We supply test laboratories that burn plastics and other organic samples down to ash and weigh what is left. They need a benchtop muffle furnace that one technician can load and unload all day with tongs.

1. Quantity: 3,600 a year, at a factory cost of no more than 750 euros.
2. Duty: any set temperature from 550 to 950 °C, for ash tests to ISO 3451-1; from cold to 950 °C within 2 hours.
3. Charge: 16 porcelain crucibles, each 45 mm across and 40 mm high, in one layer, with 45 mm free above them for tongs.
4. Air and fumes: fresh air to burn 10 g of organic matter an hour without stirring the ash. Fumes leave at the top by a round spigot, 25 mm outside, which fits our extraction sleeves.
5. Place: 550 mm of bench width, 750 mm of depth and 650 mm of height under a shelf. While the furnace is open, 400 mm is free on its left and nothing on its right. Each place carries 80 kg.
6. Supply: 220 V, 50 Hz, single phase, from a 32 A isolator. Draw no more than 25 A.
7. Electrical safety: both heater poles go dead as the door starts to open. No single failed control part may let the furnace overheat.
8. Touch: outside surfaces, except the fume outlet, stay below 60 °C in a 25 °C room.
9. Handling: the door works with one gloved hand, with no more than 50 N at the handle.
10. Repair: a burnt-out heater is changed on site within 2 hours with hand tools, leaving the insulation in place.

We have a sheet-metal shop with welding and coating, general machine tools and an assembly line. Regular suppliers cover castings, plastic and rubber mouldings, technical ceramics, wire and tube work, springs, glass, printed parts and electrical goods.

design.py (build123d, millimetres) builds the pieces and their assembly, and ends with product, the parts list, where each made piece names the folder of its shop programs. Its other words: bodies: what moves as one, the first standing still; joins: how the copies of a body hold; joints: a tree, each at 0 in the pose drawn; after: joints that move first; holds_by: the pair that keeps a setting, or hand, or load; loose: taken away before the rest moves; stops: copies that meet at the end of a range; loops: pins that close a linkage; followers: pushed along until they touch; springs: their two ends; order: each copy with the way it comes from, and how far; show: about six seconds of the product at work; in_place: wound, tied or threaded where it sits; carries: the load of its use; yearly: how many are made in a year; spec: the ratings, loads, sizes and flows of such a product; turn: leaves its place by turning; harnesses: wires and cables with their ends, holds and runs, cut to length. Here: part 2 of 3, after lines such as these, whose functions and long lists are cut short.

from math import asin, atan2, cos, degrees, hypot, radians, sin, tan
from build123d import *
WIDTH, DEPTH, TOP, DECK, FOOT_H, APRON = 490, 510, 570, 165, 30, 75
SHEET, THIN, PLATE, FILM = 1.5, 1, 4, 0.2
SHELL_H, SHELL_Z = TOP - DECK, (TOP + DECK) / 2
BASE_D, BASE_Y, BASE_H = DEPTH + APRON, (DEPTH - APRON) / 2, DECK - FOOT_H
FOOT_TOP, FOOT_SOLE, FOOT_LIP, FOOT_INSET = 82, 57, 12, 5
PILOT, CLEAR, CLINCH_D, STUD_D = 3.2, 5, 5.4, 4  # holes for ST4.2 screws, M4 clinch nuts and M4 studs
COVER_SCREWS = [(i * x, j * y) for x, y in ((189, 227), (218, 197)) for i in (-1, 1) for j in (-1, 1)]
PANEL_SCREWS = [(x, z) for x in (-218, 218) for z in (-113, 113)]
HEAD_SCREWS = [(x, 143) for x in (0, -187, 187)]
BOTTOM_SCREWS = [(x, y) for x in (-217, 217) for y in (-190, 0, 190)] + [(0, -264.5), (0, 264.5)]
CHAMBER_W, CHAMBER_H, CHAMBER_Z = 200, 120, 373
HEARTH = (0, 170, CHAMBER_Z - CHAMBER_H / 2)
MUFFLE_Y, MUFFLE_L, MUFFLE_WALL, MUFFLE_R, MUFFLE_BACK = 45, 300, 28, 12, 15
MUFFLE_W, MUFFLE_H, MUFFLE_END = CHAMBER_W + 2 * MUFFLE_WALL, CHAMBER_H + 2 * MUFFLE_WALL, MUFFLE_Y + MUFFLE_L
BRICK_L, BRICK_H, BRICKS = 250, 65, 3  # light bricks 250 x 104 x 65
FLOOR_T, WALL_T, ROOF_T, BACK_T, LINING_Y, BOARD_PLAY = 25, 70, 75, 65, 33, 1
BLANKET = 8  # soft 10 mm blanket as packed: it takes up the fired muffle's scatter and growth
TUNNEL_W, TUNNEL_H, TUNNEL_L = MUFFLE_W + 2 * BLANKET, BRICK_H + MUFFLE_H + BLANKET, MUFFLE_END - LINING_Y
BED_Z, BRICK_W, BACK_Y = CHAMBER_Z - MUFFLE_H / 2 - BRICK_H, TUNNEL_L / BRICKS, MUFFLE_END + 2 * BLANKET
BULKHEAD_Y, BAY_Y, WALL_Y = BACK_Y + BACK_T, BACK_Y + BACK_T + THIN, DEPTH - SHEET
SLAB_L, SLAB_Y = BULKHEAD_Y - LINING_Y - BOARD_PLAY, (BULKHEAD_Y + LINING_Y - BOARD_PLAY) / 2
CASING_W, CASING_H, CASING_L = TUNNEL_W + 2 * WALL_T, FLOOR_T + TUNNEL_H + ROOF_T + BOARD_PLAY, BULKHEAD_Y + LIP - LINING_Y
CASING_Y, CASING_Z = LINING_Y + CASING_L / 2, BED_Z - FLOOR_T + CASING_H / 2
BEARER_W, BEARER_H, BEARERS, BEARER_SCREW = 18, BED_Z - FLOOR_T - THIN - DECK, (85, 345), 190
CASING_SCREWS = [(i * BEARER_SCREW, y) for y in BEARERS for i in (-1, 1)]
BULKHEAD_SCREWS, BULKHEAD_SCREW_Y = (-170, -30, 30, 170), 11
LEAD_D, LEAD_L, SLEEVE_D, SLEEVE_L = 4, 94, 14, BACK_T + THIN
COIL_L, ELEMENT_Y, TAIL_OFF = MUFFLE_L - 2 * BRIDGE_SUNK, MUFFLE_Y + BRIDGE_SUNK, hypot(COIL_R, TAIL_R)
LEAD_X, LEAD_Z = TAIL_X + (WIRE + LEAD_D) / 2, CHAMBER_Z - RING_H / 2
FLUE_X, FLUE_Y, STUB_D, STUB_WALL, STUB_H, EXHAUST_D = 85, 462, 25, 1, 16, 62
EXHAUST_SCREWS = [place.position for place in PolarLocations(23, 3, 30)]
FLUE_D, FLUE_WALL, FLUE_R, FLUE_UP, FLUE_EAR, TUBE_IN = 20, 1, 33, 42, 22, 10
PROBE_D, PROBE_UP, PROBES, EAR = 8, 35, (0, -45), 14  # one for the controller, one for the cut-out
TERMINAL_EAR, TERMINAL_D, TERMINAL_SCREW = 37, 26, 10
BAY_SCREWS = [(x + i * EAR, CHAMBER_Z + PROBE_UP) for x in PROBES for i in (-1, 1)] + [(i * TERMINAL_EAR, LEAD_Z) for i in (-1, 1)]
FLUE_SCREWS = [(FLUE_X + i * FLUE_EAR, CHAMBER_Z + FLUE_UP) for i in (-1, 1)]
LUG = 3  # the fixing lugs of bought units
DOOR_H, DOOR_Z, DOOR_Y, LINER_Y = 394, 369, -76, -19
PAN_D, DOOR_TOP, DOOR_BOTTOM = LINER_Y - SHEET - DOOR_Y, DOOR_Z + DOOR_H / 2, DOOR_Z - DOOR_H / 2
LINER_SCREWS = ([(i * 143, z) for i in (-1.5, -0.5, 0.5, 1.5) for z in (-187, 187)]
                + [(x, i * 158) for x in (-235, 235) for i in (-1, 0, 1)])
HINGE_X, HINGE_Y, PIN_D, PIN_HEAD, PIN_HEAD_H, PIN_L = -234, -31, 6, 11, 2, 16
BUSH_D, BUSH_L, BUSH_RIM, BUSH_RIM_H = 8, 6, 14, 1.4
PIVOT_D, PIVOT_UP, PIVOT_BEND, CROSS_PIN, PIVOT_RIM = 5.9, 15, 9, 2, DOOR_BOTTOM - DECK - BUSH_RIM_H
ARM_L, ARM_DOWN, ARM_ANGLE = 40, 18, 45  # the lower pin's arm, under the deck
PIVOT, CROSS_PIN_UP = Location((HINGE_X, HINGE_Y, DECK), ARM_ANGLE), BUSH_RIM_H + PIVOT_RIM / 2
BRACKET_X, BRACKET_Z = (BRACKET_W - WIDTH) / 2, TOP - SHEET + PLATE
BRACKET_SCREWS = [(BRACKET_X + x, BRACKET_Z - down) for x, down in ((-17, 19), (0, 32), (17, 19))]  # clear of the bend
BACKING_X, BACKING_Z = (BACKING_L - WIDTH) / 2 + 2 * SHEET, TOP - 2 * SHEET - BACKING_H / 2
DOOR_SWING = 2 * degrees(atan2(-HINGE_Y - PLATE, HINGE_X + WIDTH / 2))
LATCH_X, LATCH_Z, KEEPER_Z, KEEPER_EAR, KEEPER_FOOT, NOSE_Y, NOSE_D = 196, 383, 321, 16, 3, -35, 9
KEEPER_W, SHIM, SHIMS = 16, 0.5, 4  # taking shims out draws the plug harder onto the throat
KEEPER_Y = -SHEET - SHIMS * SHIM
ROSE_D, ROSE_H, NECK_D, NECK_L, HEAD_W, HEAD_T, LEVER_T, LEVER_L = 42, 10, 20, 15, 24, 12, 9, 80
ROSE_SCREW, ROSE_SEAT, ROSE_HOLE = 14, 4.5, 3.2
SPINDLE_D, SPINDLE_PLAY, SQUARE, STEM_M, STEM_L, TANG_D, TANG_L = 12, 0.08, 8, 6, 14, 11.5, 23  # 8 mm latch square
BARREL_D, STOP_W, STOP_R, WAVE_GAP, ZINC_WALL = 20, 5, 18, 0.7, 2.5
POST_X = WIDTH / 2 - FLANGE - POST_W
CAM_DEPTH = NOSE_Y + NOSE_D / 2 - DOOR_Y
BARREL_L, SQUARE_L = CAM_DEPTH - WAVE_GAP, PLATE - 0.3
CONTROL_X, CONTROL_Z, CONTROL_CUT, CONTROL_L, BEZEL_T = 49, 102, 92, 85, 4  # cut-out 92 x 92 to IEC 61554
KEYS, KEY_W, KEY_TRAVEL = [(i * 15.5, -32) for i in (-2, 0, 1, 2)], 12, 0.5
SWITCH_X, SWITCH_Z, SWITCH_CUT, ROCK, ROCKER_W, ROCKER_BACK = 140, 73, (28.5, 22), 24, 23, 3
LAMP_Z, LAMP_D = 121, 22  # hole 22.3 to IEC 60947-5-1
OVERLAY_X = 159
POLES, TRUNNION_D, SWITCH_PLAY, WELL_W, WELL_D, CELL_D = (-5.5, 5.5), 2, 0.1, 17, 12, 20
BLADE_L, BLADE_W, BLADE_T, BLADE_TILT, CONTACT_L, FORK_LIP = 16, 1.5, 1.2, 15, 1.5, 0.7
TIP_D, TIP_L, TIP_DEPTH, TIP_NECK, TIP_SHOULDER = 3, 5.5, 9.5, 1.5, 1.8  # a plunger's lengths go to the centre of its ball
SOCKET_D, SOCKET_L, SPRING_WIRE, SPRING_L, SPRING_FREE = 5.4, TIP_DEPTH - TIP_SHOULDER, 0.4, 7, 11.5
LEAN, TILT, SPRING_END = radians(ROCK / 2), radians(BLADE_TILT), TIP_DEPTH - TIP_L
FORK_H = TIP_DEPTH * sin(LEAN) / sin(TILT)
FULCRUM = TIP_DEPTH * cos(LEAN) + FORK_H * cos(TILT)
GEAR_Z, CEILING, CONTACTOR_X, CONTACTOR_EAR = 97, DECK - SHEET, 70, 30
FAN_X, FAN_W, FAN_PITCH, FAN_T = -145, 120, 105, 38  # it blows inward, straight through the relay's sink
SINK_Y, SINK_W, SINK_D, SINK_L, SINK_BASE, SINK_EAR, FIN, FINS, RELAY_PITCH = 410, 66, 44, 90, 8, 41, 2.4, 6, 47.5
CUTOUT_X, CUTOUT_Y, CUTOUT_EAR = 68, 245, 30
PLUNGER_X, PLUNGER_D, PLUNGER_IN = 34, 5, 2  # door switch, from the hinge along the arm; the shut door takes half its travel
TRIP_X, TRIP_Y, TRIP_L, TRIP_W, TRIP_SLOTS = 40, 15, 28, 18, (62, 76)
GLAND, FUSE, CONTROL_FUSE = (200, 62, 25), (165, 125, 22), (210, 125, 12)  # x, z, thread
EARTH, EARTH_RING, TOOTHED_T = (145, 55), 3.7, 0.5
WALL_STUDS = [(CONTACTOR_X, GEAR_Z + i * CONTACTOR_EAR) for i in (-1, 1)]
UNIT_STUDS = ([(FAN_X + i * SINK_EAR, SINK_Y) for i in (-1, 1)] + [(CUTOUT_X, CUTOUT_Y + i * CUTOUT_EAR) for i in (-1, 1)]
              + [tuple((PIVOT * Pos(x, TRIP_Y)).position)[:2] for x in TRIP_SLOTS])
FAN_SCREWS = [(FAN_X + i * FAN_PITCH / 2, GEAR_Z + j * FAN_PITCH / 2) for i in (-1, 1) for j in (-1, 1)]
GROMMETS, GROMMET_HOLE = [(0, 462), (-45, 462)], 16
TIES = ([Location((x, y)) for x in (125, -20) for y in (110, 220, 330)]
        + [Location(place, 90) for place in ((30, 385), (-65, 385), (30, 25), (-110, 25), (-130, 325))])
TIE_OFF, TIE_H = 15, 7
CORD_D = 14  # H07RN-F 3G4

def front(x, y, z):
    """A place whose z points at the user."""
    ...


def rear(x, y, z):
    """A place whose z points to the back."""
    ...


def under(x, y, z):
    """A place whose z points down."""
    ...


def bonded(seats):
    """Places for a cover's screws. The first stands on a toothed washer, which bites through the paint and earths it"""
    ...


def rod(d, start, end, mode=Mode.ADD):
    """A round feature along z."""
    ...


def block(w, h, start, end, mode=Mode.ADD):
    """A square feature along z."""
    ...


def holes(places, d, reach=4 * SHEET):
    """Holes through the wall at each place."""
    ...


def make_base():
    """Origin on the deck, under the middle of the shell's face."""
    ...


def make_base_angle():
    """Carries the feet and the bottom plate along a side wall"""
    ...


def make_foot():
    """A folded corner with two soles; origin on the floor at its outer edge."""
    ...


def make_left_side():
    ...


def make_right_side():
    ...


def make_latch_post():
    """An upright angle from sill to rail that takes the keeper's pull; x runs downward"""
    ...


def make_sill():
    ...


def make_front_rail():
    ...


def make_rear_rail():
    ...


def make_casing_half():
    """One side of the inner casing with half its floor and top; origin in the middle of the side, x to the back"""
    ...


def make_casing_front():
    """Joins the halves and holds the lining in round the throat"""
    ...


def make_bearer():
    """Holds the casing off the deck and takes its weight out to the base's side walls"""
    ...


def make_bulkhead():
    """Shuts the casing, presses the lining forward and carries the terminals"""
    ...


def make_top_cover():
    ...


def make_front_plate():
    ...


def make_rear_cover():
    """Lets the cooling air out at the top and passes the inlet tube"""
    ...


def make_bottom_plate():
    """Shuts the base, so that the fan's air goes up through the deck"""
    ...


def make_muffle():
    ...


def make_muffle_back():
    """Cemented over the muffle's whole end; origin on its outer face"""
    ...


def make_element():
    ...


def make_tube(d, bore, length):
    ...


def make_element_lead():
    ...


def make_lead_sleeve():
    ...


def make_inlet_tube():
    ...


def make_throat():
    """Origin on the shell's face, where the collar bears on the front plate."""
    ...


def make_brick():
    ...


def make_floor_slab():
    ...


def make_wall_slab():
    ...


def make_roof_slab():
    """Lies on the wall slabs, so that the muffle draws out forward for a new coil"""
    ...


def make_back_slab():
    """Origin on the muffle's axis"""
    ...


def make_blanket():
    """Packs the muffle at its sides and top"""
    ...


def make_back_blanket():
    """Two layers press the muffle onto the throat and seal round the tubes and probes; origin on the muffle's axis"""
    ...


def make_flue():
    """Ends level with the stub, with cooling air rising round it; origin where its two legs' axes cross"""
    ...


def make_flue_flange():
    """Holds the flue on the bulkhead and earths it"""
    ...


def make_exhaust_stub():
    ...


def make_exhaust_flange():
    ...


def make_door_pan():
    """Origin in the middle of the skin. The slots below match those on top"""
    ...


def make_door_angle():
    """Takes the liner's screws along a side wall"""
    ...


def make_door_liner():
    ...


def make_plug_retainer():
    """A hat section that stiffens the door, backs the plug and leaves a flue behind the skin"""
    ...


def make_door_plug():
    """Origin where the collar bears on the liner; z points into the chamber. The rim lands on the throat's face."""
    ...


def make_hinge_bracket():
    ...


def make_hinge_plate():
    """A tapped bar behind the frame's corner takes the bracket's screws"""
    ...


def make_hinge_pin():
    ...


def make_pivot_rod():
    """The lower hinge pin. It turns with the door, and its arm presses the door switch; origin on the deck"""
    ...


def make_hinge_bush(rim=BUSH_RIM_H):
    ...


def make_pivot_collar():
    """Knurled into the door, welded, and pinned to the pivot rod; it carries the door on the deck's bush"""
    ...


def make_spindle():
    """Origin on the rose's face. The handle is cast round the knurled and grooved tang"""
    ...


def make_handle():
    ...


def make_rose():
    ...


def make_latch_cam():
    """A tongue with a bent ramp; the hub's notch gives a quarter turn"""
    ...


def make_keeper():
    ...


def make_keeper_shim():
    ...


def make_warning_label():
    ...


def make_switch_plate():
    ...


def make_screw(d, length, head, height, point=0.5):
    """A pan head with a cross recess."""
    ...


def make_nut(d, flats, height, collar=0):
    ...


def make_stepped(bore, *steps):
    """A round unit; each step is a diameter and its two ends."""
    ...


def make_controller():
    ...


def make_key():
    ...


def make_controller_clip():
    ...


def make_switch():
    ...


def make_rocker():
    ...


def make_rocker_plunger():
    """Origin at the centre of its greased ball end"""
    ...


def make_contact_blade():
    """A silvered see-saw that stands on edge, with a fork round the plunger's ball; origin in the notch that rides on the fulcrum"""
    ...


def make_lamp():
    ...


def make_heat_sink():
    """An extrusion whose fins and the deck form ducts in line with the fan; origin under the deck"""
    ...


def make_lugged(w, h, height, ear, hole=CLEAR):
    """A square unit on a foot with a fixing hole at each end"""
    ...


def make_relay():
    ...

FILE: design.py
def make_heater_terminal():
    with BuildPart() as unit:
        add(make_lugged(60, 20, TERMINAL_D, TERMINAL_EAR))
        holes([(-LEAD_X, 0), (LEAD_X, 0)], LEAD_D + 0.1, 19)
        holes([front(x, -10, TERMINAL_SCREW) for x in (-LEAD_X, LEAD_X)], 4, 9)
    return unit.part


def make_door_switch():
    """Origin under the deck, on the hinge; the slots set where it trips"""
    with BuildPart() as unit:
        with Locations((TRIP_X, TRIP_Y)):
            block(TRIP_L, TRIP_W, 0, -23)
        with BuildSketch():
            with Locations((TRIP_X + TRIP_L, TRIP_Y)):
                Rectangle(TRIP_L, TRIP_W)
            with Locations(*[(x, TRIP_Y) for x in TRIP_SLOTS]):
                SlotCenterToCenter(2 * PLUNGER_IN, STUD_D + 0.5, rotation=90, mode=Mode.SUBTRACT)
        extrude(amount=-LUG)
        holes([rear(PLUNGER_X, PIVOT_D / 2, SHEET - ARM_DOWN)], PLUNGER_D + 0.2, 10 + PLUNGER_IN)
    return unit.part


def make_thermocouple():
    with BuildPart() as probe:
        add(make_lugged(16, 22, 22, EAR))
        rod(PROBE_D, 0, -150)
        fillet(probe.edges().group_by(Axis.Z)[0], 3)
    return probe.part


def make_fan():
    with BuildPart() as fan:
        with BuildSketch():
            RectangleRounded(FAN_W, FAN_W, 4)
            Circle(FAN_W / 2 - 2, mode=Mode.SUBTRACT)
            Circle(26)
            with GridLocations(FAN_PITCH, FAN_PITCH, 2, 2):
                Circle(4 / 2, mode=Mode.SUBTRACT)
        extrude(amount=FAN_T)
        with PolarLocations(42, 4):
            block(34, 4, 0, 3)
    return fan.part


def make_tie_mount():
    with BuildPart() as mount:
        with Locations((8, 0)):
            block(28, 12, 0, LUG)
        with Locations((TIE_OFF, 0)):
            block(8, 12, 0, TIE_H)
            block(8, 6, LUG, 5, Mode.SUBTRACT)
        Hole(4.3 / 2)
    return mount.part


def make_crucible():
    with BuildPart() as crucible:
        with BuildSketch(Plane.XZ):
            with BuildLine():
                Polyline((11, 2), (0, 2), (0, 0), (12, 0))
                RadiusArc((12, 0), (22, 38), -70)
                Line((22, 38), (20.5, 38))
                RadiusArc((20.5, 38), (11, 2), 68)
            make_face()
        revolve()
    return crucible.part


if __name__ == "__main__":
    sheet_screw, screw = make_screw(4.2, 9.5, 8, 3.1, 3.3), make_screw(4, 10, 8, 3.1)
    clinch_nut, stud, nut = make_stepped(4, (7.9, 0, 2), (CLINCH_D, 0, -0.9)), make_tube(STUD_D, 0, 12), make_nut(4, 7, 3.2)
    rose_screw, keeper_screw = make_screw(2.9, 9.5, 5.5, 2.4, 2.3), make_screw(4, 12, 8, 3.1)
    lock_nut, toothed, key = make_nut(4, 7, 3.2, 1.8), make_tube(8, 4.3, TOOTHED_T), make_key()
    grommet = make_stepped(11, (21, 0, 2), (GROMMET_HOLE, 0, -SHEET), (21, -SHEET, -SHEET - 2))
    foot, sill, brick, bush, tie_mount = make_foot(), make_sill(), make_brick(), make_hinge_bush(), make_tie_mount()
    lead, sleeve, blanket, shim = make_element_lead(), make_lead_sleeve(), make_blanket(), make_keeper_shim()
    corners = [(-1, -1), (1, -1), (1, 1), (-1, 1)]
    latch, controls = front(LATCH_X, DOOR_Y, LATCH_Z), front(CONTROL_X, -APRON, CONTROL_Z)
    exhaust, switch = Location((FLUE_X, FLUE_Y, TOP + SHEET)), front(SWITCH_X, -APRON, SWITCH_Z)
    rocker = switch * Rot(0, -ROCK / 2, 0)
    front_seats = [front(x, -SHEET, SHELL_Z + z) for x, z in PANEL_SCREWS + HEAD_SCREWS]
    casing_seats = [under(x, y, CEILING) for x, y in CASING_SCREWS]
    halves = [Location((0, 0, CASING_Z), (0, turn, 0)) for turn in (180, 0)]
    bottom_seats = [under(x, BASE_Y + y, FOOT_H - SHEET) for x, y in BOTTOM_SCREWS]
    rear_seats = [rear(x, DEPTH + SHEET, SHELL_Z + z) for x, z in PANEL_SCREWS]
    top_seats = [Location((x, DEPTH / 2 + y, TOP + SHEET)) for x, y in COVER_SCREWS]
    assembly = Compound(children=[
        Location((0, 0, DECK)) * make_base(),  # Base-1
        *[Location((i * (WIDTH / 2 - SHEET), BASE_Y, FOOT_H), (180, 0, 90 * i)) * make_base_angle() for i in (-1, 1)],  # Base angle
        *[Location((i * (WIDTH / 2 - FOOT_INSET), BASE_Y + j * (BASE_D / 2 - FOOT_INSET)), 90 * n) * foot for n, (i, j) in enumerate(corners)],  # Foot
        Location((-WIDTH / 2, DEPTH / 2, SHELL_Z)) * make_left_side(),  # Left side-1
        Location((WIDTH / 2, DEPTH / 2, SHELL_Z)) * make_right_side(),  # Right side-1
        Location((0, 0, DECK), (0, 180, 0)) * sill,  # Sill-1
        under(0, DEPTH, DECK) * sill,  # Sill-2
        Location((0, 0, TOP)) * make_front_rail(),  # Front rail-1
        Location((0, DEPTH, TOP)) * make_rear_rail(),  # Rear rail-1
        front(POST_X, 0, SHELL_Z) * Rot(0, 0, -90) * make_latch_post(),  # Latch post-1
        *[half * Location((CASING_W / 2 + THIN, CASING_Y), (0, 90, 90)) * make_casing_half() for half in halves],  # Casing half
        front(0, LINING_Y - THIN, CASING_Z) * make_casing_front(),  # Casing front-1
        *[front(0, y - BEARER_W / 2, DECK + BEARER_H / 2) * make_bearer() for y in BEARERS],  # Bearer
        *[place * sheet_screw for place in bonded(casing_seats)],  # Casing screw
        front(0, BULKHEAD_Y, CASING_Z) * make_bulkhead(),  # Bulkhead-1
        *[half * Pos(x, BULKHEAD_Y + BULKHEAD_SCREW_Y, CASING_H / 2 + THIN) * sheet_screw for half in halves for x in BULKHEAD_SCREWS],  # Bulkhead screw
        Location((0, DEPTH / 2, TOP)) * make_top_cover(),  # Top cover-1
        front(0, 0, SHELL_Z) * make_front_plate(),  # Front plate-1
        rear(0, DEPTH, SHELL_Z) * make_rear_cover(),  # Rear cover-1
        under(0, BASE_Y, FOOT_H) * make_bottom_plate(),  # Bottom plate-1
        *[place * sheet_screw for place in bonded(top_seats)],  # Top screw
        *[place * sheet_screw for place in bonded(front_seats)],  # Front screw
        *[place * sheet_screw for place in bonded(rear_seats)],  # Rear screw
        *[place * sheet_screw for place in bonded(bottom_seats)],  # Bottom screw
        *[seats[0] * toothed for seats in (front_seats, casing_seats, bottom_seats, rear_seats, top_seats)],  # Bonding washer
        front(0, MUFFLE_Y, CHAMBER_Z) * make_muffle(),  # Muffle-1
        front(0, MUFFLE_END, CHAMBER_Z) * make_muffle_back(),  # Muffle back-1
        front(0, ELEMENT_Y, CHAMBER_Z) * make_element(),  # Heating element-1
        *[rear(x, MUFFLE_END + 3, LEAD_Z) * lead for x in (LEAD_X, -LEAD_X)],  # Element lead
        *[front(x, BAY_Y, LEAD_Z) * sleeve for x in (LEAD_X, -LEAD_X)],  # Lead sleeve
        front(0, 0, CHAMBER_Z) * make_throat(),  # Throat-1
        *[Location((0, LINING_Y + (n + 0.5) * BRICK_W, BED_Z)) * brick for n in range(BRICKS)],  # Brick
        Location((0, SLAB_Y, BED_Z - FLOOR_T)) * make_floor_slab(),  # Floor slab-1
        *[Location((i * (TUNNEL_W + WALL_T) / 2, SLAB_Y, BED_Z)) * make_wall_slab() for i in (-1, 1)],  # Wall slab
        Location((0, SLAB_Y, BED_Z + TUNNEL_H)) * make_roof_slab(),  # Roof slab-1
        front(0, BACK_Y, CHAMBER_Z) * make_back_slab(),  # Back slab-1
        Location((-MUFFLE_W / 2, LINING_Y + TUNNEL_L / 2, BED_Z + TUNNEL_H / 2), (0, -90, 0)) * blanket,  # Blanket-1
        Location((MUFFLE_W / 2, LINING_Y + TUNNEL_L / 2, BED_Z + TUNNEL_H / 2), (0, 90, 0)) * blanket,  # Blanket-2
        Location((0, LINING_Y + TUNNEL_L / 2, CHAMBER_Z + MUFFLE_H / 2)) * blanket,  # Blanket-3
        *[front(0, MUFFLE_END + n * BLANKET, CHAMBER_Z) * make_back_blanket() for n in (1, 2)],  # Back blanket
        front(-FLUE_X, DEPTH + SHEET, CHAMBER_Z - FLUE_UP) * make_inlet_tube(),  # Inlet tube-1
        Location((FLUE_X, FLUE_Y, CHAMBER_Z + FLUE_UP)) * make_flue(),  # Flue-1
        rear(FLUE_X, BAY_Y, CHAMBER_Z + FLUE_UP) * make_flue_flange(),  # Flue flange-1
        *[rear(x, BAY_Y + SHEET, z) * sheet_screw for x, z in FLUE_SCREWS],  # Flue screw
        exhaust * make_exhaust_flange(),  # Exhaust flange-1
        exhaust * make_exhaust_stub(),  # Exhaust stub-1
        *[exhaust * Pos(p.X, p.Y, SHEET) * sheet_screw for p in EXHAUST_SCREWS],  # Exhaust screw
        front(0, DOOR_Y, DOOR_Z) * make_door_pan(),  # Door pan-1
        *[rear(i * (WIDTH / 2 - SHEET), LINER_Y - SHEET, DOOR_Z) * Rot(0, 0, 90 * i) * make_door_angle() for i in (-1, 1)],  # Door angle
        front(0, DOOR_Y + SHEET, DOOR_Z) * make_plug_retainer(),  # Plug retainer-1
        rear(0, LINER_Y - SHEET, CHAMBER_Z) * make_door_plug(),  # Door plug-1
        front(0, LINER_Y, DOOR_Z) * make_door_liner(),  # Door liner-1
        *[rear(x, LINER_Y, DOOR_Z + z) * sheet_screw for x, z in LINER_SCREWS],  # Liner screw
        front(-195, DOOR_Y, 498) * make_warning_label(),  # Warning label-1
        Location((BRACKET_X, 0, BRACKET_Z)) * make_hinge_bracket(),  # Hinge bracket-1
        *[front(x, -PLATE, z) * screw for x, z in BRACKET_SCREWS],  # Bracket screw
        front(BACKING_X, SHEET, BACKING_Z) * make_hinge_plate(),  # Hinge plate-1
        Location((HINGE_X, HINGE_Y, BRACKET_Z)) * make_hinge_pin(),  # Hinge pin-1
        Location((HINGE_X, HINGE_Y, DOOR_TOP)) * bush,  # Hinge bush-1
        PIVOT * bush,  # Hinge bush-2
        PIVOT * under(0, 0, DOOR_BOTTOM - DECK) * make_pivot_collar(),  # Pivot collar-1
        PIVOT * make_pivot_rod(),  # Pivot rod-1
        PIVOT * Location((-BUSH_RIM / 2, 0, CROSS_PIN_UP), (0, 90, 0)) * make_tube(CROSS_PIN, 1.2, BUSH_RIM),  # Cross pin-1
        PIVOT * Pos(0, 0, -SHEET) * make_door_switch(),  # Door switch-1
        PIVOT * rear(PLUNGER_X, PIVOT_D / 2, -ARM_DOWN) * make_tube(PLUNGER_D, 0, 10),  # Switch plunger-1
        latch * Rot(0, 0, -90) * make_rose(),  # Rose-1
        *[latch * Pos(0, y, ROSE_SEAT) * rose_screw for y in (-ROSE_SCREW, ROSE_SCREW)],  # Rose screw
        latch * Pos(0, 0, ROSE_H) * make_handle(),  # Handle-1
        latch * Pos(0, 0, ROSE_H) * make_spindle(),  # Spindle-1
        latch * under(0, 0, -BARREL_L) * make_tube(19, 13, WAVE_GAP),  # Wave washer-1
        latch * Pos(0, 0, -CAM_DEPTH) * make_latch_cam(),  # Latch cam-1
        latch * under(0, 0, -CAM_DEPTH - PLATE) * make_tube(12, 6.4, 1.6),  # Cam washer-1
        latch * under(0, 0, -CAM_DEPTH - PLATE - 1.6) * make_nut(STEM_M, 10, 5.2, 1.8),  # Cam nut-1
        *[front(LATCH_X, -SHEET - n * SHIM, KEEPER_Z) * shim for n in range(SHIMS)],  # Keeper shim
        front(LATCH_X, KEEPER_Y, KEEPER_Z) * make_keeper(),  # Keeper-1
        *[front(LATCH_X + i * KEEPER_EAR, KEEPER_Y - KEEPER_FOOT, KEEPER_Z) * keeper_screw for i in (-1, 1)],  # Keeper screw
        *[rear(LATCH_X + i * KEEPER_EAR, SHEET, KEEPER_Z) * clinch_nut for i in (-1, 1)],  # Keeper nut
        controls * make_controller(),  # Controller-1
        *[controls * Pos(x, y, BEZEL_T) * key for x, y in KEYS],  # Controller key
        controls * Pos(0, 0, -SHEET) * make_controller_clip(),  # Controller clip-1
        front(OVERLAY_X, -APRON, SWITCH_Z) * make_switch_plate(),  # Switch plate-1
        switch * make_switch(),  # Switch-1
        rocker * make_rocker(),  # Rocker-1
        *[rocker * Pos(0, y, -SPRING_END) * make_tube(TIP_D, TIP_D - 2 * SPRING_WIRE, SPRING_L) for y in POLES],  # Rocker spring
        *[rocker * Pos(0, y, -TIP_DEPTH) * make_rocker_plunger() for y in POLES],  # Rocker plunger
        *[switch * Location((0, y, -FULCRUM), (0, BLADE_TILT, 0)) * make_contact_blade() for y in POLES],  # Contact blade
        front(SWITCH_X, -APRON, LAMP_Z) * make_lamp(),  # Lamp-1
        rear(SWITCH_X, SHEET - APRON, LAMP_Z) * make_nut(LAMP_D, 27, 7),  # Lamp nut-1
        *[rear(x, BAY_Y, CHAMBER_Z + PROBE_UP) * make_thermocouple() for x in PROBES],  # Thermocouple
        under(CUTOUT_X, CUTOUT_Y, CEILING) * Rot(0, 0, 90) * make_lugged(45, 60, 40, CUTOUT_EAR),  # Thermal cut-out-1
        rear(0, BAY_Y, LEAD_Z) * make_heater_terminal(),  # Heater terminal-1
        *[Location((x, BAY_Y + TERMINAL_SCREW, LEAD_Z + LEAD_D / 2 + 10)) * screw for x in (LEAD_X, -LEAD_X)],  # Terminal screw
        *[rear(x, BAY_Y + LUG, z) * sheet_screw for x, z in BAY_SCREWS],  # Bay screw
        front(CONTACTOR_X, WALL_Y, GEAR_Z) * Rot(0, 0, 90) * make_lugged(45, 60, 65, CONTACTOR_EAR),  # Contactor-1
        front(FAN_X, SINK_Y, CEILING) * make_heat_sink(),  # Heat sink-1
        under(FAN_X, SINK_Y, CEILING - SINK_D) * make_relay(),  # Relay-1
        *[under(FAN_X + i * RELAY_PITCH / 2, SINK_Y, CEILING - SINK_D - LUG) * screw for i in (-1, 1)],  # Relay screw
        *[front(x, DEPTH, z) * stud for x, z in WALL_STUDS],  # Wall stud
        *[front(x, WALL_Y - LUG, z) * lock_nut for x, z in WALL_STUDS],  # Wall nut
        front(EARTH[0], DEPTH, EARTH[1]) * stud,  # Earth stud-1
        *[front(EARTH[0], WALL_Y - off, EARTH[1]) * toothed for off in (0, EARTH_RING + 1)],  # Earth washer
        *[front(EARTH[0], WALL_Y - off - TOOTHED_T, EARTH[1]) * nut for off in (0, EARTH_RING + 1)],  # Earth nut
        front(FAN_X, WALL_Y, GEAR_Z) * make_fan(),  # Fan-1
        *[rear(x, DEPTH, z) * screw for x, z in FAN_SCREWS],  # Fan screw
        rear(GLAND[0], DEPTH, GLAND[1]) * make_stepped(CORD_D, (33, 0, 5), (29, 5, 30), (GLAND[2], 0, -10)),  # Gland-1
        front(GLAND[0], WALL_Y, GLAND[1]) * make_nut(GLAND[2], 32, 6),  # Gland nut-1
        rear(FUSE[0], DEPTH, FUSE[1]) * make_stepped(0, (28, 0, 3), (22, 3, 16), (FUSE[2], 0, -12), (20, -12, -48)),  # Main fuse-1
        front(FUSE[0], WALL_Y, FUSE[1]) * make_nut(FUSE[2], 27, 7),  # Main fuse nut-1
        rear(CONTROL_FUSE[0], DEPTH, CONTROL_FUSE[1]) * make_stepped(0, (16, 0, 2), (13, 2, 10), (CONTROL_FUSE[2], 0, -10), (11, -10, -30)),  # Control fuse-1
        front(CONTROL_FUSE[0], WALL_Y, CONTROL_FUSE[1]) * make_nut(CONTROL_FUSE[2], 15, 4),  # Control fuse nut-1
        *[Location((x, y, DECK)) * grommet for x, y in GROMMETS],  # Grommet
        *[place * under(0, 0, DECK) * stud for place in TIES + [Pos(x, y) for x, y in UNIT_STUDS]],  # Deck stud
        *[tie * under(0, 0, CEILING) * tie_mount for tie in TIES],  # Tie mount
        *[tie * under(0, 0, CEILING - LUG) * nut for tie in TIES],  # Deck nut
        *[under(x, y, CEILING - LUG) * lock_nut for x, y in UNIT_STUDS],  # Unit nut
        Location(HEARTH) * make_crucible(),  # Crucible-1
    ])

# ---- Product

RIGHT, LEFT, BACK, FORE, UP, DOWN = [1, 0, 0], [-1, 0, 0], [0, 1, 0], [0, -1, 0], [0, 0, 1], [0, 0, -1]
STEEL, MILD, FIBRE, PAINT, CREAM = "steel DC01", "mild steel S235", "ceramic fibre board", "#dddbd2 paint", "#e3d5b0 ceramic"
GALVANISED = "galvanised steel DX51D"


def copies(name, count):
    return [f"{name}-{n + 1}" for n in range(count)]


def made(material, finish, *names):
    return {name: {"folder": name.lower().replace(" ", "_"), "material": material, "finish": finish} for name in names}


def bought(what, *names, **more):
    return {name: {"bought": what, **more} for name in names}


def thread(male, d, pitch, length):
    return [{"male": male, "d": d, "pitch": pitch, "from": [0, 0, 0], "to": [0, 0, length]}]


def put(way, travel, *names):
    return {"put": list(names), "from": way, "travel": travel}


def from_below(shift, *names):
    """Up through the open bottom, then along y into its place."""
    return {"put": list(names), "path": [[0, shift, 0], [0, 0, -180]]}


def through_window(name):
    """Onto the spindle through the liner's window; the fitter opens the door for it"""
    return {"put": [name], "path": [[0, 15.5, 0], [90, 0, 0]]}


def act(name, joint, grip, at, by, curve):
    return {"act": name, "joint": joint, "from": curve[0][0], "to": curve[-1][0], "grip": grip, "at": at, "hold": "Base-1",
            "by": by, "curve": curve, "source": "worked"}


def in_socket(pole, depth):
    """A point on the axis of one of the rocker's plungers."""
    return [SWITCH_X + depth * sin(LEAN), depth * cos(LEAN) - APRON, SWITCH_Z + POLES[pole - 1]]


def end(on, by, at, out, row, pitch, **more):
    return {"on": on, "by": by, "at": at, "out": out, "row": row, "pitch": pitch, **more}


def tied(numbers, along, d):
    """Ties round a bundle of diameter d under the deck."""
    return {f"t{n}": {"tie": f"Tie mount-{n}", "along": along, "at": list((TIES[n - 1] * Pos(TIE_OFF, 0, CEILING - TIE_H - d / 2)).position)}
            for n in numbers}


def up_through(n):
    """Through a grommet, from the base into the terminal bay."""
    return [[*GROMMETS[n], DECK - 8], [*GROMMETS[n], DECK + 15]]


# Fuse, contactor and relay lie in series with the heater; alarm contact, door switch and cut-out with the contactor's coil
# The cord goes to an isolator. Pins 3 and 4 at the contactor are tabs on its line terminals, 1 and 2 its coil
AMPS, CORD_Z, POLE_Y, RELAY_Z, CUTOUT_Z = 18.2, CORD_D / 2, WALL_Y - 55, CEILING - SINK_D - 11, CEILING - 28
ARM_WAY, PLUNGER_WAY = list(Plane(PIVOT).x_dir), list(Plane(PIVOT).y_dir)
BROWN, BLUE, RED, HOT = "0.75 mm2 brown silicone", "0.75 mm2 blue silicone", "0.75 mm2 red silicone", "4 mm2 white PTFE"
HARNESSES = [
    {"name": "Mains", "after": "Deck nut-1",
     "ends": {"supply": {"by": "open", "at": [-150, 620, CORD_Z], "out": BACK},
              "jacket": {"by": "strip", "at": [GLAND[0], WALL_Y - 35, GLAND[1]], "along": FORE},
              "earth": {"on": "Earth stud-1", "by": "ring M4", "at": [EARTH[0], WALL_Y - EARTH_RING, EARTH[1]], "out": LEFT, "row": FORE},
              "fuse": end("Main fuse-1", "solder", [FUSE[0], DEPTH - 48, FUSE[1]], FORE, RIGHT, 11),
              "line": end("Contactor-1", "ferrule", [CONTACTOR_X + 30, POLE_Y, GEAR_Z], RIGHT, UP, 18)},
     "holds": {"gland": {"by": "Gland-1", "at": [GLAND[0], DEPTH + 8, GLAND[1]], "along": FORE},
               "fork": {"at": [170, 375, 75], "along": LEFT}},
     "runs": [["supply", 1500, [-130, 900, CORD_Z], [100, 1060, CORD_Z], [350, 950, CORD_Z], [340, 740, CORD_Z], [215, 610, 45], "gland", 45, "jacket"],
              {"via": ["jacket", 125, [200, 400, 68], "fork"], "cover": "sleeve"}, ["fork", 195, [110, 410, 55], [110, 485, 55], "earth"],
              ["fork", 140, [140, 390, 110], [163, 430, 125], "fuse"], ["fork", 130, [135, 400, 85], [135, 440, 95], "line"]],
     "cables": [{"kind": "3x4 rubber mains cable", "d": CORD_D, "from": "supply", "to": "jacket",
                 "cores": [["L", "1", "1", "brown", AMPS], ["N", "2", "2", "blue", AMPS], ["PE", "3", "3", "green-yellow", 0]]}],
     "wires": [["L", "jacket.1", "fuse.1", "4 mm2 brown", AMPS], ["N", "jacket.2", "line.1", "4 mm2 blue", AMPS],
               ["PE", "jacket.3", "earth.1", "4 mm2 green-yellow"], ["L fused", "fuse.2", "line.2", "4 mm2 brown", AMPS]]},
    {"name": "Heater", "after": "Deck nut-1",  # it rises clear of the inner casing's cut edge and ends bare in the hot terminal
     "ends": {"load": end("Contactor-1", "ferrule", [CONTACTOR_X - 30, POLE_Y, GEAR_Z], LEFT, UP, 18),
              "relay": end("Relay-1", "ferrule", [FAN_X + 29, SINK_Y, RELAY_Z], RIGHT, BACK, 25),
              "heater": end("Heater terminal-1", "screw", [0, BAY_Y + TERMINAL_D - 5, LEAD_Z - 10], DOWN, RIGHT, 2 * LEAD_X, after="Bay screw-1")},
     "holds": {"fork": {"at": [*GROMMETS[0], 135], "along": UP}},
     "runs": [["load", 57, "fork"], ["relay", 155, [-70, 415, 100], [-20, 450, 100], "fork"],
              {"via": ["fork", 154, *up_through(0), [*GROMMETS[0], BED_Z], "heater"], "dressed": True}],
     "wires": [["L contactor", "load.2", "relay.2", HOT, AMPS], ["L heater", "relay.1", "heater.1", HOT, AMPS],
               ["N heater", "heater.2", "load.1", HOT, AMPS]]},
    {"name": "Control", "after": "Deck nut-1",
     "ends": {"switch": end("Switch-1", "spade 6.3", [SWITCH_X, 22 - APRON, SWITCH_Z], BACK, RIGHT, 11,
                            pins={str(n + 1): [SWITCH_X + 12 * (n // 2 - 0.5), 22 - APRON, SWITCH_Z + POLES[n % 2]] for n in range(4)}),
              "lamp": end("Lamp-1", "ferrule", [SWITCH_X, 40 - APRON, LAMP_Z], BACK, RIGHT, 11),
              "controller": end("Controller-1", "ferrule", [CONTROL_X + 32, CONTROL_L - APRON, CONTROL_Z], BACK, UP, 9),
              "fuse": end("Control fuse-1", "solder", [CONTROL_FUSE[0], DEPTH - 30, CONTROL_FUSE[1]], FORE, RIGHT, 7),
              "contactor": end("Contactor-1", "ferrule", [CONTACTOR_X, WALL_Y - 65, GEAR_Z], FORE, RIGHT, 11),
              "cut-out": end("Thermal cut-out-1", "ferrule", [CUTOUT_X + 30, CUTOUT_Y, CUTOUT_Z], RIGHT, BACK, 9),
              "door": end("Door switch-1", "spade 4.8", list((PIVOT * Pos(TRIP_X + TRIP_L / 2, TRIP_Y, -20)).position), ARM_WAY, PLUNGER_WAY, 9),
              "fan": end("Fan-1", "lead", [FAN_X + FAN_W / 2 - 4, WALL_Y - FAN_T, GEAR_Z + 35], FORE, UP, 3)},
     "holds": {**tied((1, 2, 3), BACK, 7), **tied((7, 8, 9, 10), LEFT, 5), "front": {"at": [SWITCH_X, 70, 135], "along": BACK},
               "middle": {"at": [SWITCH_X, 285, 150], "along": BACK}, "rear": {"at": [SWITCH_X, 360, 148], "along": BACK}},
     "runs": [["switch", 135, "front"], ["lamp", 105, "front"], ["controller", 95, "front"], ["door", 100, "t10", 142, "t9", 135, [115, 40, 145], "front"],
              ["front", 47, "t1", 112, "t2", 70, "middle", 47, "t3", 32, "rear"], ["cut-out", 65, "middle"],
              ["rear", 160, [205, 420, 145], "fuse"], ["rear", 140, [105, 380, 130], [72, 400, 100], "contactor"],
              ["rear", 140, [110, 398, 152], "t7", 97, "t8", 90, [-86, 425, 145], "fan"]],
     "wires": [["L fused", "contactor.4", "fuse.1", BROWN, 0.2], ["L control", "fuse.2", "switch.1", BROWN, 0.2],
               ["N", "contactor.3", "switch.2", BLUE, 0.2],
               ["L on", "switch.3", "lamp.1", BROWN, 0.2], ["L on", "lamp.1", "controller.1", BROWN, 0.2],
               ["L on", "controller.1", "cut-out.1", BROWN, 0.2], ["L on", "cut-out.1", "fan.1", BROWN, 0.1],
               ["L on", "switch.3", "controller.3", BROWN, 0.1],
               ["N on", "switch.4", "lamp.2", BLUE, 0.2], ["N on", "lamp.2", "controller.2", BLUE, 0.2],
               ["N on", "controller.2", "cut-out.2", BLUE, 0.2], ["N on", "cut-out.2", "contactor.2", BLUE, 0.2],
               ["N on", "contactor.2", "fan.2", BLUE, 0.1],
               ["Alarm", "controller.4", "door.1", RED, 0.1], ["Door", "door.2", "cut-out.3", RED, 0.1],
               ["Coil", "cut-out.4", "contactor.1", RED, 0.1]]},
    {"name": "Signal", "after": "Deck nut-1",
     "ends": {"controller": end("Controller-1", "ferrule", [CONTROL_X - 32, CONTROL_L - APRON, CONTROL_Z], BACK, UP, 9),
              "relay": end("Relay-1", "ferrule", [FAN_X - 29, SINK_Y, RELAY_Z], LEFT, BACK, 25),
              "cut-out": end("Thermal cut-out-1", "ferrule", [CUTOUT_X - 30, CUTOUT_Y, CUTOUT_Z], LEFT, BACK, 9),
              **{f"probe {n}": end(f"Thermocouple-{n}", "screw", [x, BAY_Y + 22, CHAMBER_Z + PROBE_UP], BACK, RIGHT, 8, after="Bay screw-1")
                 for n, x in enumerate(PROBES, 1)}},
     "holds": {**tied((4, 5, 6), BACK, 7), **tied((11,), LEFT, 4), "middle": {"at": [-5, 285, 150], "along": BACK},
               "fork": {"at": [GROMMETS[1][0], 480, 300], "along": UP}},
     "runs": [["controller", 120, "t4", 112, "t5", 68, "middle", 47, "t6", 315, [-25, 385, 132], [-43, 440, 128], *up_through(1), "fork"],
              ["cut-out", 63, "middle"], ["middle", 160, [-30, 315, 135], [-80, 338, 145], "t11", 155, [-185, 350, 135], [-205, 390, 112], "relay"],
              ["fork", 150, [-5, 485, 390], "probe 1"], ["fork", 140, [PROBES[1], 485, 390], "probe 2"]],
     "cables": [{"kind": "2x0.5 silicone type K compensating cable", "d": 4, "from": unit, "to": f"probe {n}",
                 "cores": [[f"TC{n}+", "1", "1", "green", 0], [f"TC{n}-", "2", "2", "white", 0]]} for n, unit in enumerate(("controller", "cut-out"), 1)],
     "wires": [["SSR+", "controller.3", "relay.1", "0.5 mm2 orange silicone", 0.02], ["SSR-", "controller.4", "relay.2", "0.5 mm2 black silicone", 0.02]]},
]
DECK_STUDS, KEY_COPIES = copies("Deck stud", len(TIES + UNIT_STUDS)), copies("Controller key", 4)
HALVES, LEADS, BED = copies("Casing half", 2), copies("Element lead", 2), copies("Brick", BRICKS)
RAILS, SIDES = ["Sill-1", "Sill-2", "Front rail-1", "Rear rail-1"], ["Left side-1", "Right side-1"]
GRIP = [LATCH_X, DOOR_Y - ROSE_H - NECK_L - 4, LATCH_Z - 70]
RIM = [0, HEARTH[1] - 21, HEARTH[2] + 33]
LATCH_DRAG = [["Latch cam-1", "Keeper-1"], ["Wave washer-1", "Latch cam-1"]]
HINGE_DRAG = [["Pivot collar-1", "Hinge bush-2"], ["Hinge bush-1", "Hinge pin-1"], "plunger spring of the bought door switch"]
ROCKER_SWITCH = f"rocker switch 31 x 25, two poles, 250 V 16 A, 7 N; sprung plungers: wire {SPRING_WIRE}, free length {SPRING_FREE}, 1.6 N/mm"
SPRINGS, TIPS, BLADES = copies("Rocker spring", 2), copies("Rocker plunger", 2), copies("Contact blade", 2)
CLICK = SPRINGS + [[tip, blade] for tip, blade in zip(TIPS, BLADES)]

product = {
    "name": "Benchtop muffle furnace for ash determination",
    "yearly": 3600,
    "pieces": {
        **made(STEEL, PAINT, "Base", "Base angle", "Foot", "Left side", "Right side", "Sill", "Front rail", "Rear rail", "Top cover",
               "Front plate", "Rear cover", "Bottom plate", "Door pan", "Door angle", "Door liner", "Plug retainer", "Latch post"),
        **made(GALVANISED, "zinc steel", "Casing half", "Casing front", "Bearer", "Bulkhead"),  # bright, so that it radiates little
        **made(MILD, PAINT, "Hinge bracket", "Hinge plate", "Pivot collar"),
        **made("ceramic C410", "#bdb497 ceramic", "Muffle", "Muffle back"),  # cordierite
        **made("kanthal FeCrAl", "steel", "Heating element", "Element lead"),
        **made("ceramic steatite", "white ceramic", "Lead sleeve"),
        **made("ceramic C410", "white ceramic", "Inlet tube"),
        **made(FIBRE, CREAM, "Throat", "Door plug"),
        **made(FIBRE, CREAM, "Floor slab", "Wall slab", "Roof slab", "Back slab"),
        **made(FIBRE, "white felt", "Blanket", "Back blanket"),

        **made("firebrick", "#d9b48a ceramic", "Brick"),
        **made("stainless steel 310", "stainless steel", "Flue"),
        **made("stainless steel 304", "stainless steel", "Flue flange", "Keeper shim", "Pivot rod"),
        **made("stainless steel 304", "polished stainless steel", "Exhaust flange", "Exhaust stub", "Keeper"),
        **made("free-cutting steel 11SMnPb30", "blackened steel", "Hinge pin"),
        **made("stainless steel 303", "stainless steel", "Spindle"),
        **made("brass C360", "brass", "Hinge bush"),
        **made("aluminium 6063-T6", "aluminium", "Heat sink"),
        **made("zinc", "chrome", "Handle", "Rose"),
        **made(MILD, "zinc steel", "Latch cam"),
        **made("PET", "#a9abb3 plastic", "Warning label"),
        **made("PET", "#0c5a80 plastic", "Switch plate"),
        **bought("TAPPING 4.2x9.5", "Top screw", "Front screw", "Rear screw", "Bottom screw", "Exhaust screw", "Liner screw", "Bay screw", "Flue screw",
                 "Casing screw", "Bulkhead screw"),
        **bought("TAPPING 2.9x9.5", "Rose screw"),
        **bought("ISO7045 M4x10", "Bracket screw", "Terminal screw", "Relay screw", "Fan screw"),
        **bought("ISO7045 M4x12", "Keeper screw"),
        **bought("CLINCH M4", "Keeper nut"),
        **bought("STUD M4x12", "Wall stud", "Deck stud", "Earth stud"),
        **bought("ISO4032 M4", "Deck nut", "Earth nut"),
        **bought("ISO10511 M4", "Wall nut", "Unit nut"),
        **bought("ISO7040 M6", "Cam nut"),
        **bought("ISO7089 M6", "Cam washer"),
        **bought("spring pin 2 x 14, ISO 8752", "Cross pin", finish="blackened steel", material="spring steel", grams=0.2),
        **bought("wave washer 13 x 19 x 0.25, three waves, 1.2 high when free, 60 N at 0.7", "Wave washer",
                 finish="blackened steel", material="spring steel", grams=0.3),
        **bought("toothed lock washer M4, DIN 6797", "Earth washer", "Bonding washer", finish="zinc steel", material="spring steel", grams=0.1),
        **bought("PID temperature controller 96 mm, 220 V 5 W, type K input, timer, alarm relay", "Controller", finish="#26282a plastic", grams=350),
        **bought("PID temperature controller 96 mm, 220 V 5 W, type K input, timer, alarm relay", "Controller key", finish="#a8a8a8 plastic", grams=1),
        **bought("panel fixing clip for a 92 x 92 cut-out", "Controller clip", finish="black plastic", grams=20),
        **bought(ROCKER_SWITCH, "Switch", finish="black plastic", material="PA6", grams=12),
        **bought(ROCKER_SWITCH, "Rocker", finish="#b0262a plastic", material="PC", grams=3),
        **bought(ROCKER_SWITCH, "Rocker spring", finish="steel", material="spring steel", grams=0.1),
        **bought(ROCKER_SWITCH, "Rocker plunger", finish="white plastic", material="PA6", grams=0.05),
        **bought(ROCKER_SWITCH, "Contact blade", finish="silver", material="brass C260", grams=0.5),
        **bought("LED indicator lamp 22 mm, red, 220 V 1 W", "Lamp", finish="#7a1a22 plastic", grams=20, threads=thread(True, LAMP_D, 1.5, -20)),
        **bought("panel nut M22x1.5", "Lamp nut", "Main fuse nut", finish="black plastic", grams=3, threads=thread(False, LAMP_D, 1.5, 7)),
        **bought("type K thermocouple, ceramic sheath 8 x 150, flanged head", "Thermocouple", finish="white ceramic", material="ceramic", grams=60),
        **bought("electronic thermal cut-out 1050 C, type K input, trips on a broken probe too, latches until switched off, 220 V 3 W",
                 "Thermal cut-out", finish="grey plastic", grams=120),
        **bought("door switch 250 V 10 A, normally open, plunger travel 4, closes at 1", "Door switch", finish="black plastic", grams=15),
        **bought("door switch 250 V 10 A, normally open, plunger travel 4, closes at 1", "Switch plunger", finish="white plastic", grams=0.3),
        **bought("porcelain terminal block, two ways, 30 A", "Heater terminal", finish="white ceramic", material="porcelain", grams=70,
                 threads=[{"male": False, "d": 4, "pitch": 0.7, "from": [x, -10, TERMINAL_SCREW], "to": [x, -1, TERMINAL_SCREW]}
                          for x in (-LEAD_X, LEAD_X)]),
        **bought("contactor, two poles, 30 A, coil 220 V", "Contactor", finish="grey plastic", grams=280),
        **bought("solid-state relay 40 A 240 V, input 3 to 32 V", "Relay", finish="black plastic", grams=110),
        **bought("fan 120 x 38, 220 V 20 W, 140 m3/h, 75 Pa, metal frame tapped M4", "Fan", finish="black paint", grams=550,
                 threads=[{"male": False, "d": 4, "pitch": 0.7, "from": [x - FAN_X, z - GEAR_Z, 0], "to": [x - FAN_X, z - GEAR_Z, 12]}
                          for x, z in FAN_SCREWS]),
        **bought("cable gland M25x1.5 for cords of 13 to 18", "Gland", finish="black plastic", grams=20, threads=thread(True, GLAND[2], 1.5, -10)),
        **bought("lock nut M25x1.5", "Gland nut", finish="black plastic", grams=4, threads=thread(False, GLAND[2], 1.5, 6)),
        **bought("panel fuse holder with fuse 10 x 38, 25 A", "Main fuse", finish="black plastic", grams=40, threads=thread(True, FUSE[2], 1.5, -12)),
        **bought("panel fuse holder with fuse 5 x 20, 2 A", "Control fuse", finish="black plastic", grams=8, threads=thread(True, CONTROL_FUSE[2], 1, -10)),
        **bought("panel nut M12x1", "Control fuse nut", finish="black plastic", grams=1, threads=thread(False, CONTROL_FUSE[2], 1, 4)),
        **bought("silicone grommet 11 x 16", "Grommet", finish="black rubber", material="silicone", grams=2),
        **bought("stainless cable tie mount, screw fixing M4", "Tie mount", finish="stainless steel", material="stainless steel 304", grams=8),
        **bought("porcelain crucible 30 ml", "Crucible", finish="white ceramic", material="porcelain", grams=25, prop=True),
    },
    "bodies": {
        "case": ["Base-1"],
        "door": ["Door pan-1", "Plug retainer-1", "Door plug-1", "Door liner-1", "Warning label-1", "Rose-1", "Wave washer-1",
                 "Hinge bush-1", "Pivot collar-1", "Pivot rod-1", "Cross pin-1",
                 *copies("Door angle", 2), *copies("Liner screw", len(LINER_SCREWS)), *copies("Rose screw", 2)],
        "handle": ["Handle-1", "Spindle-1", "Latch cam-1", "Cam washer-1", "Cam nut-1"],
        "rocker": ["Rocker-1", *SPRINGS],
        **{f"tip {n}": [name] for n, name in enumerate(TIPS, 1)},
        **{f"blade {n}": [name] for n, name in enumerate(BLADES, 1)},
        "plunger": ["Switch plunger-1"],
        "crucible": ["Crucible-1"],
        **{f"key {n + 1}": [name] for n, name in enumerate(KEY_COPIES)},
    },
    "joins": [
        *[[name, "Base-1", "weld"] for name in copies("Foot", 4) + SIDES + RAILS[:2]],  # stitch and spot welds
        *[[name, side, "weld"] for name in RAILS for side in SIDES],  # the rails' butt seams are ground flush
        *[["Hinge plate-1", name, "weld"] for name in ("Left side-1", "Front rail-1")],
        *[["Latch post-1", name, "weld"] for name in ("Right side-1", "Sill-1", "Front rail-1")],
        *[[name, "Base-1", "weld"] for name in copies("Base angle", 2)],  # spot welds
        *[[name, "Door pan-1", "weld"] for name in copies("Door angle", 2) + ["Plug retainer-1"]],  # spot welds
        ["Exhaust stub-1", "Exhaust flange-1", "weld"], ["Flue-1", "Flue flange-1", "weld"], ["Pivot collar-1", "Door pan-1", "weld"],  # TIG
        *[[name, half, "weld"] for name in copies("Bearer", 2) + ["Casing front-1"] for half in HALVES],  # spot welds
        *[[name, "Heating element-1", "weld"] for name in LEADS],  # TIG
        *[[name, "Base-1", "press"] for name in copies("Wall stud", 2) + DECK_STUDS + ["Earth stud-1"]],
        *[[name, "Latch post-1", "press"] for name in copies("Keeper nut", 2)],
        ["Hinge bush-1", "Door pan-1", "press"], ["Hinge bush-2", "Base-1", "press"],
        ["Cross pin-1", "Pivot collar-1", "press"], ["Cross pin-1", "Pivot rod-1", "press"],
        ["Hinge pin-1", "Hinge bracket-1", "press"],
        ["Handle-1", "Spindle-1", "overmould"],
        *[[name, "Floor slab-1", "rests"] for name in BED + copies("Wall slab", 2) + ["Back slab-1"]],  # all packed tight in the casing
        *[["Muffle-1", name, "rests"] for name in BED], ["Blanket-3", "Muffle-1", "rests"],
        *[["Roof slab-1", name, "rests"] for name in copies("Wall slab", 2)],
        ["Muffle back-1", "Muffle-1", "glue"], ["Inlet tube-1", "Back slab-1", "glue"],  # refractory cement for 1200 C
        ["Warning label-1", "Door pan-1", "glue"], ["Switch plate-1", "Base-1", "glue"],
        ["Switch-1", "Base-1", "snap"], ["Controller clip-1", "Controller-1", "clamp"],
    ],
    "joints": [
        {"name": "door", "type": "hinge", "on": "case", "moves": "door", "at": [HINGE_X, HINGE_Y, DOOR_Z], "axis": DOWN,
         "range": [0, DOOR_SWING], "after": {"latch": 90}, "holds_by": "hand"},  # it swings freely: no stay, no spring
        {"name": "latch", "type": "hinge", "on": "door", "moves": "handle", "at": [LATCH_X, DOOR_Y, LATCH_Z], "axis": BACK,
         "range": [0, 90], "holds_by": ["Wave washer-1", "Latch cam-1"]},
        {"name": "power", "type": "hinge", "on": "case", "moves": "rocker", "at": [SWITCH_X, -APRON, SWITCH_Z], "axis": UP,
         "range": [0, ROCK], "holds_by": [TIPS[0], BLADES[0]]},
        *[{"name": f"tip {n}", "type": "slide", "on": "rocker", "moves": f"tip {n}", "at": in_socket(n, SPRING_END),
           "axis": [-sin(LEAN), -cos(LEAN), 0], "range": [0, TIP_DEPTH + FORK_H - FULCRUM]} for n in (1, 2)],
        *[{"name": f"blade {n}", "type": "hinge", "on": "case", "moves": f"blade {n}", "at": [SWITCH_X, FULCRUM - APRON, SWITCH_Z + z],
           "axis": DOWN, "range": [0, 2 * BLADE_TILT]} for n, z in enumerate(POLES, 1)],
        {"name": "door switch", "type": "slide", "on": "case", "moves": "plunger", "axis": PLUNGER_WAY, "range": [-PLUNGER_IN, PLUNGER_IN],
         "at": list((PIVOT * Pos(PLUNGER_X, TRIP_Y, -ARM_DOWN)).position)},
        {"name": "crucible", "type": "slide", "on": "case", "moves": "crucible", "at": HEARTH, "axis": FORE,
         "range": [0, 700], "loose": True, "after": {"latch": 90, "door": 105}},  # it is lifted out with tongs
        *[{"name": f"key {n + 1}", "type": "slide", "on": "case", "moves": f"key {n + 1}", "axis": BACK, "range": [0, KEY_TRAVEL],
           "at": [CONTROL_X + x, -APRON - BEZEL_T, CONTROL_Z + z]} for n, (x, z) in enumerate(KEYS)],
    ],
    "followers": [{"joint": "door switch", "between": ["Switch plunger-1", "Pivot rod-1"], "toward": -1}],
    "loops": [{"between": [f"tip {n}", f"blade {n}"], "at": in_socket(n, TIP_DEPTH), "axis": UP} for n in (1, 2)],
    "springs": [{"copy": name, "from": ["rocker", in_socket(n, SPRING_END - SPRING_L)], "to": [f"tip {n}", in_socket(n, SPRING_END)]}
                for n, name in enumerate(SPRINGS, 1)],
    "stops": [
        {"joint": "door", "at": 0, "between": ["Door plug-1", "Throat-1"]},
        {"joint": "door", "at": DOOR_SWING, "between": ["Door pan-1", "Hinge bracket-1"]},
        *[{"joint": "latch", "at": turn, "between": ["Latch cam-1", "Rose-1"]} for turn in (0, 90)],
        *[{"joint": "power", "at": turn, "between": [BLADES[0], "Switch-1"]} for turn in (0, ROCK)],
    ],
    "order": [
        {"put": ["Base-1"]}, put(DOWN, 30, *copies("Base angle", 2)),
        put(BACK, 20, *copies("Wall stud", 2), "Earth stud-1"), put(UP, 20, *DECK_STUDS),
        put(DOWN, 40, *copies("Foot", 4)),
        {"group": "post", "steps": [{"put": ["Latch post-1"]}, put(BACK, 40, *copies("Keeper nut", 2))]},
        put(LEFT, 60, "Left side-1"), put(RIGHT, 60, "Right side-1"),
        put(FORE, 130, "@post"), put(FORE, 130, "Sill-1", "Front rail-1"), put(BACK, 60, "Sill-2", "Rear rail-1"),
        {"put": ["Hinge plate-1"], "path": [[0, 60, 0], [60, 0, 0], [0, 0, 60]]},  # then the welded case is coated
        put(UP, 15, "Hinge bush-2"), {"put": copies("Grommet", 2), "path": [[0, 0, 90], [0, 90, 0]]},
        # The empty case stands on its head to be fitted out and wired.
        put(FORE, 10, "Switch plate-1"), put(FORE, 100, "Controller-1", *KEY_COPIES),
        put(FORE, 40, "Switch-1", "Rocker-1", *SPRINGS, *TIPS, *BLADES), put(FORE, 50, "Lamp-1"),
        from_below(100, "Controller clip-1", "Lamp nut-1"),
        put(BACK, 60, "Gland-1", "Main fuse-1", "Control fuse-1"),
        {"put": ["Gland nut-1", "Main fuse nut-1", "Control fuse nut-1"], "path": [[0, -60, 0], [-30, 0, 0], [0, 0, -180]]},
        {"group": "relay", "steps": [{"put": ["Heat sink-1"]}, put(DOWN, 30, "Relay-1"), put(DOWN, 40, *copies("Relay screw", 2))]},
        from_below(-45, "Fan-1", "Contactor-1", "Earth washer-1"), from_below(-80, *copies("Wall nut", 2), "Earth nut-1"),
        put(BACK, 30, *copies("Fan screw", 4)), put(DOWN, 180, "@relay"),
        {"put": ["Door switch-1", "Switch plunger-1"], "path": [[0, 0, -30], [50, 20, 0], [0, 0, -160]]},
        put(DOWN, 180, "Thermal cut-out-1", *copies("Tie mount", len(TIES))),
        put(DOWN, 180, *copies("Deck nut", len(TIES)), *copies("Unit nut", len(UNIT_STUDS))),
        from_below(-30, "Earth washer-2"), from_below(-30, "Earth nut-2"),
        {"group": "heater", "steps": [
            {"put": ["Muffle-1"]}, put(BACK, 20, "Muffle back-1"), {"put": ["Heating element-1"], "in_place": "threaded"}, put(BACK, 30, *LEADS),
            put(LEFT, 20, "Blanket-1"), put(RIGHT, 20, "Blanket-2"), put(UP, 20, "Blanket-3")]},
        {"group": "chamber", "steps": [
            {"put": ["Casing half-1"]}, put(RIGHT, 30, "Casing half-2"), put(DOWN, 30, *copies("Bearer", 2)), put(FORE, 30, "Casing front-1"),
            put(BACK, 420, "Floor slab-1"), put(BACK, 420, *copies("Wall slab", 2)), put(BACK, 420, "Roof slab-1"),
            *[put(BACK, 420, name) for name in BED + ["@heater", *copies("Back blanket", 2), "Back slab-1", "Bulkhead-1"]],
            put(DOWN, 40, *copies("Bulkhead screw", 8)[:4]), put(UP, 40, *copies("Bulkhead screw", 8)[4:]),
            put(BACK, 100, *copies("Lead sleeve", 2)), put(BACK, 40, "Heater terminal-1"),
            {"put": copies("Terminal screw", 2), "path": [[0, 0, 20], [0, 40, 0]]}]},
        {"put": ["@chamber"], "path": [[0, 8, 0], [0, 0, 420]]}, put(DOWN, 180, "Bonding washer-2"), put(DOWN, 180, *copies("Casing screw", 4)),
        put(FORE, 130, "Throat-1"), put(FORE, 90, "Front plate-1"), put(FORE, 90, "Bonding washer-1"), put(FORE, 90, *copies("Front screw", 7)),
        *[put(FORE, 90, name) for name in copies("Keeper shim", SHIMS)],
        put(FORE, 90, "Keeper-1", "Hinge bracket-1"), put(FORE, 90, *copies("Keeper screw", 2), *copies("Bracket screw", 3)),
        {"group": "flue", "steps": [{"put": ["Flue-1"]}, put(FORE, 110, "Flue flange-1")]},
        {**put(BACK, 190, "@flue"), "turn": {"at": [FLUE_X, FLUE_Y, CHAMBER_Z + FLUE_UP], "axis": FORE, "angle": 90}},
        put(BACK, 250, *copies("Thermocouple", 2), "Inlet tube-1"), put(BACK, 100, *copies("Bay screw", 6), *copies("Flue screw", 2)),
        {"group": "door", "steps": [
            {"put": ["Door pan-1"]}, put(BACK, 70, "Plug retainer-1", *copies("Door angle", 2)),
            put(UP, 15, "Hinge bush-1"), put(DOWN, 15, "Pivot collar-1"),
            put(FORE, 60, "Rose-1", "Warning label-1"), put(FORE, 30, *copies("Rose screw", 2)),
            put(BACK, 60, "Door plug-1"), put(BACK, 60, "Door liner-1"), put(BACK, 70, *copies("Liner screw", len(LINER_SCREWS)))]},
        put(FORE, 300, "Crucible-1"), put(FORE, 120, "@door"), put(UP, 25, "Hinge pin-1"),
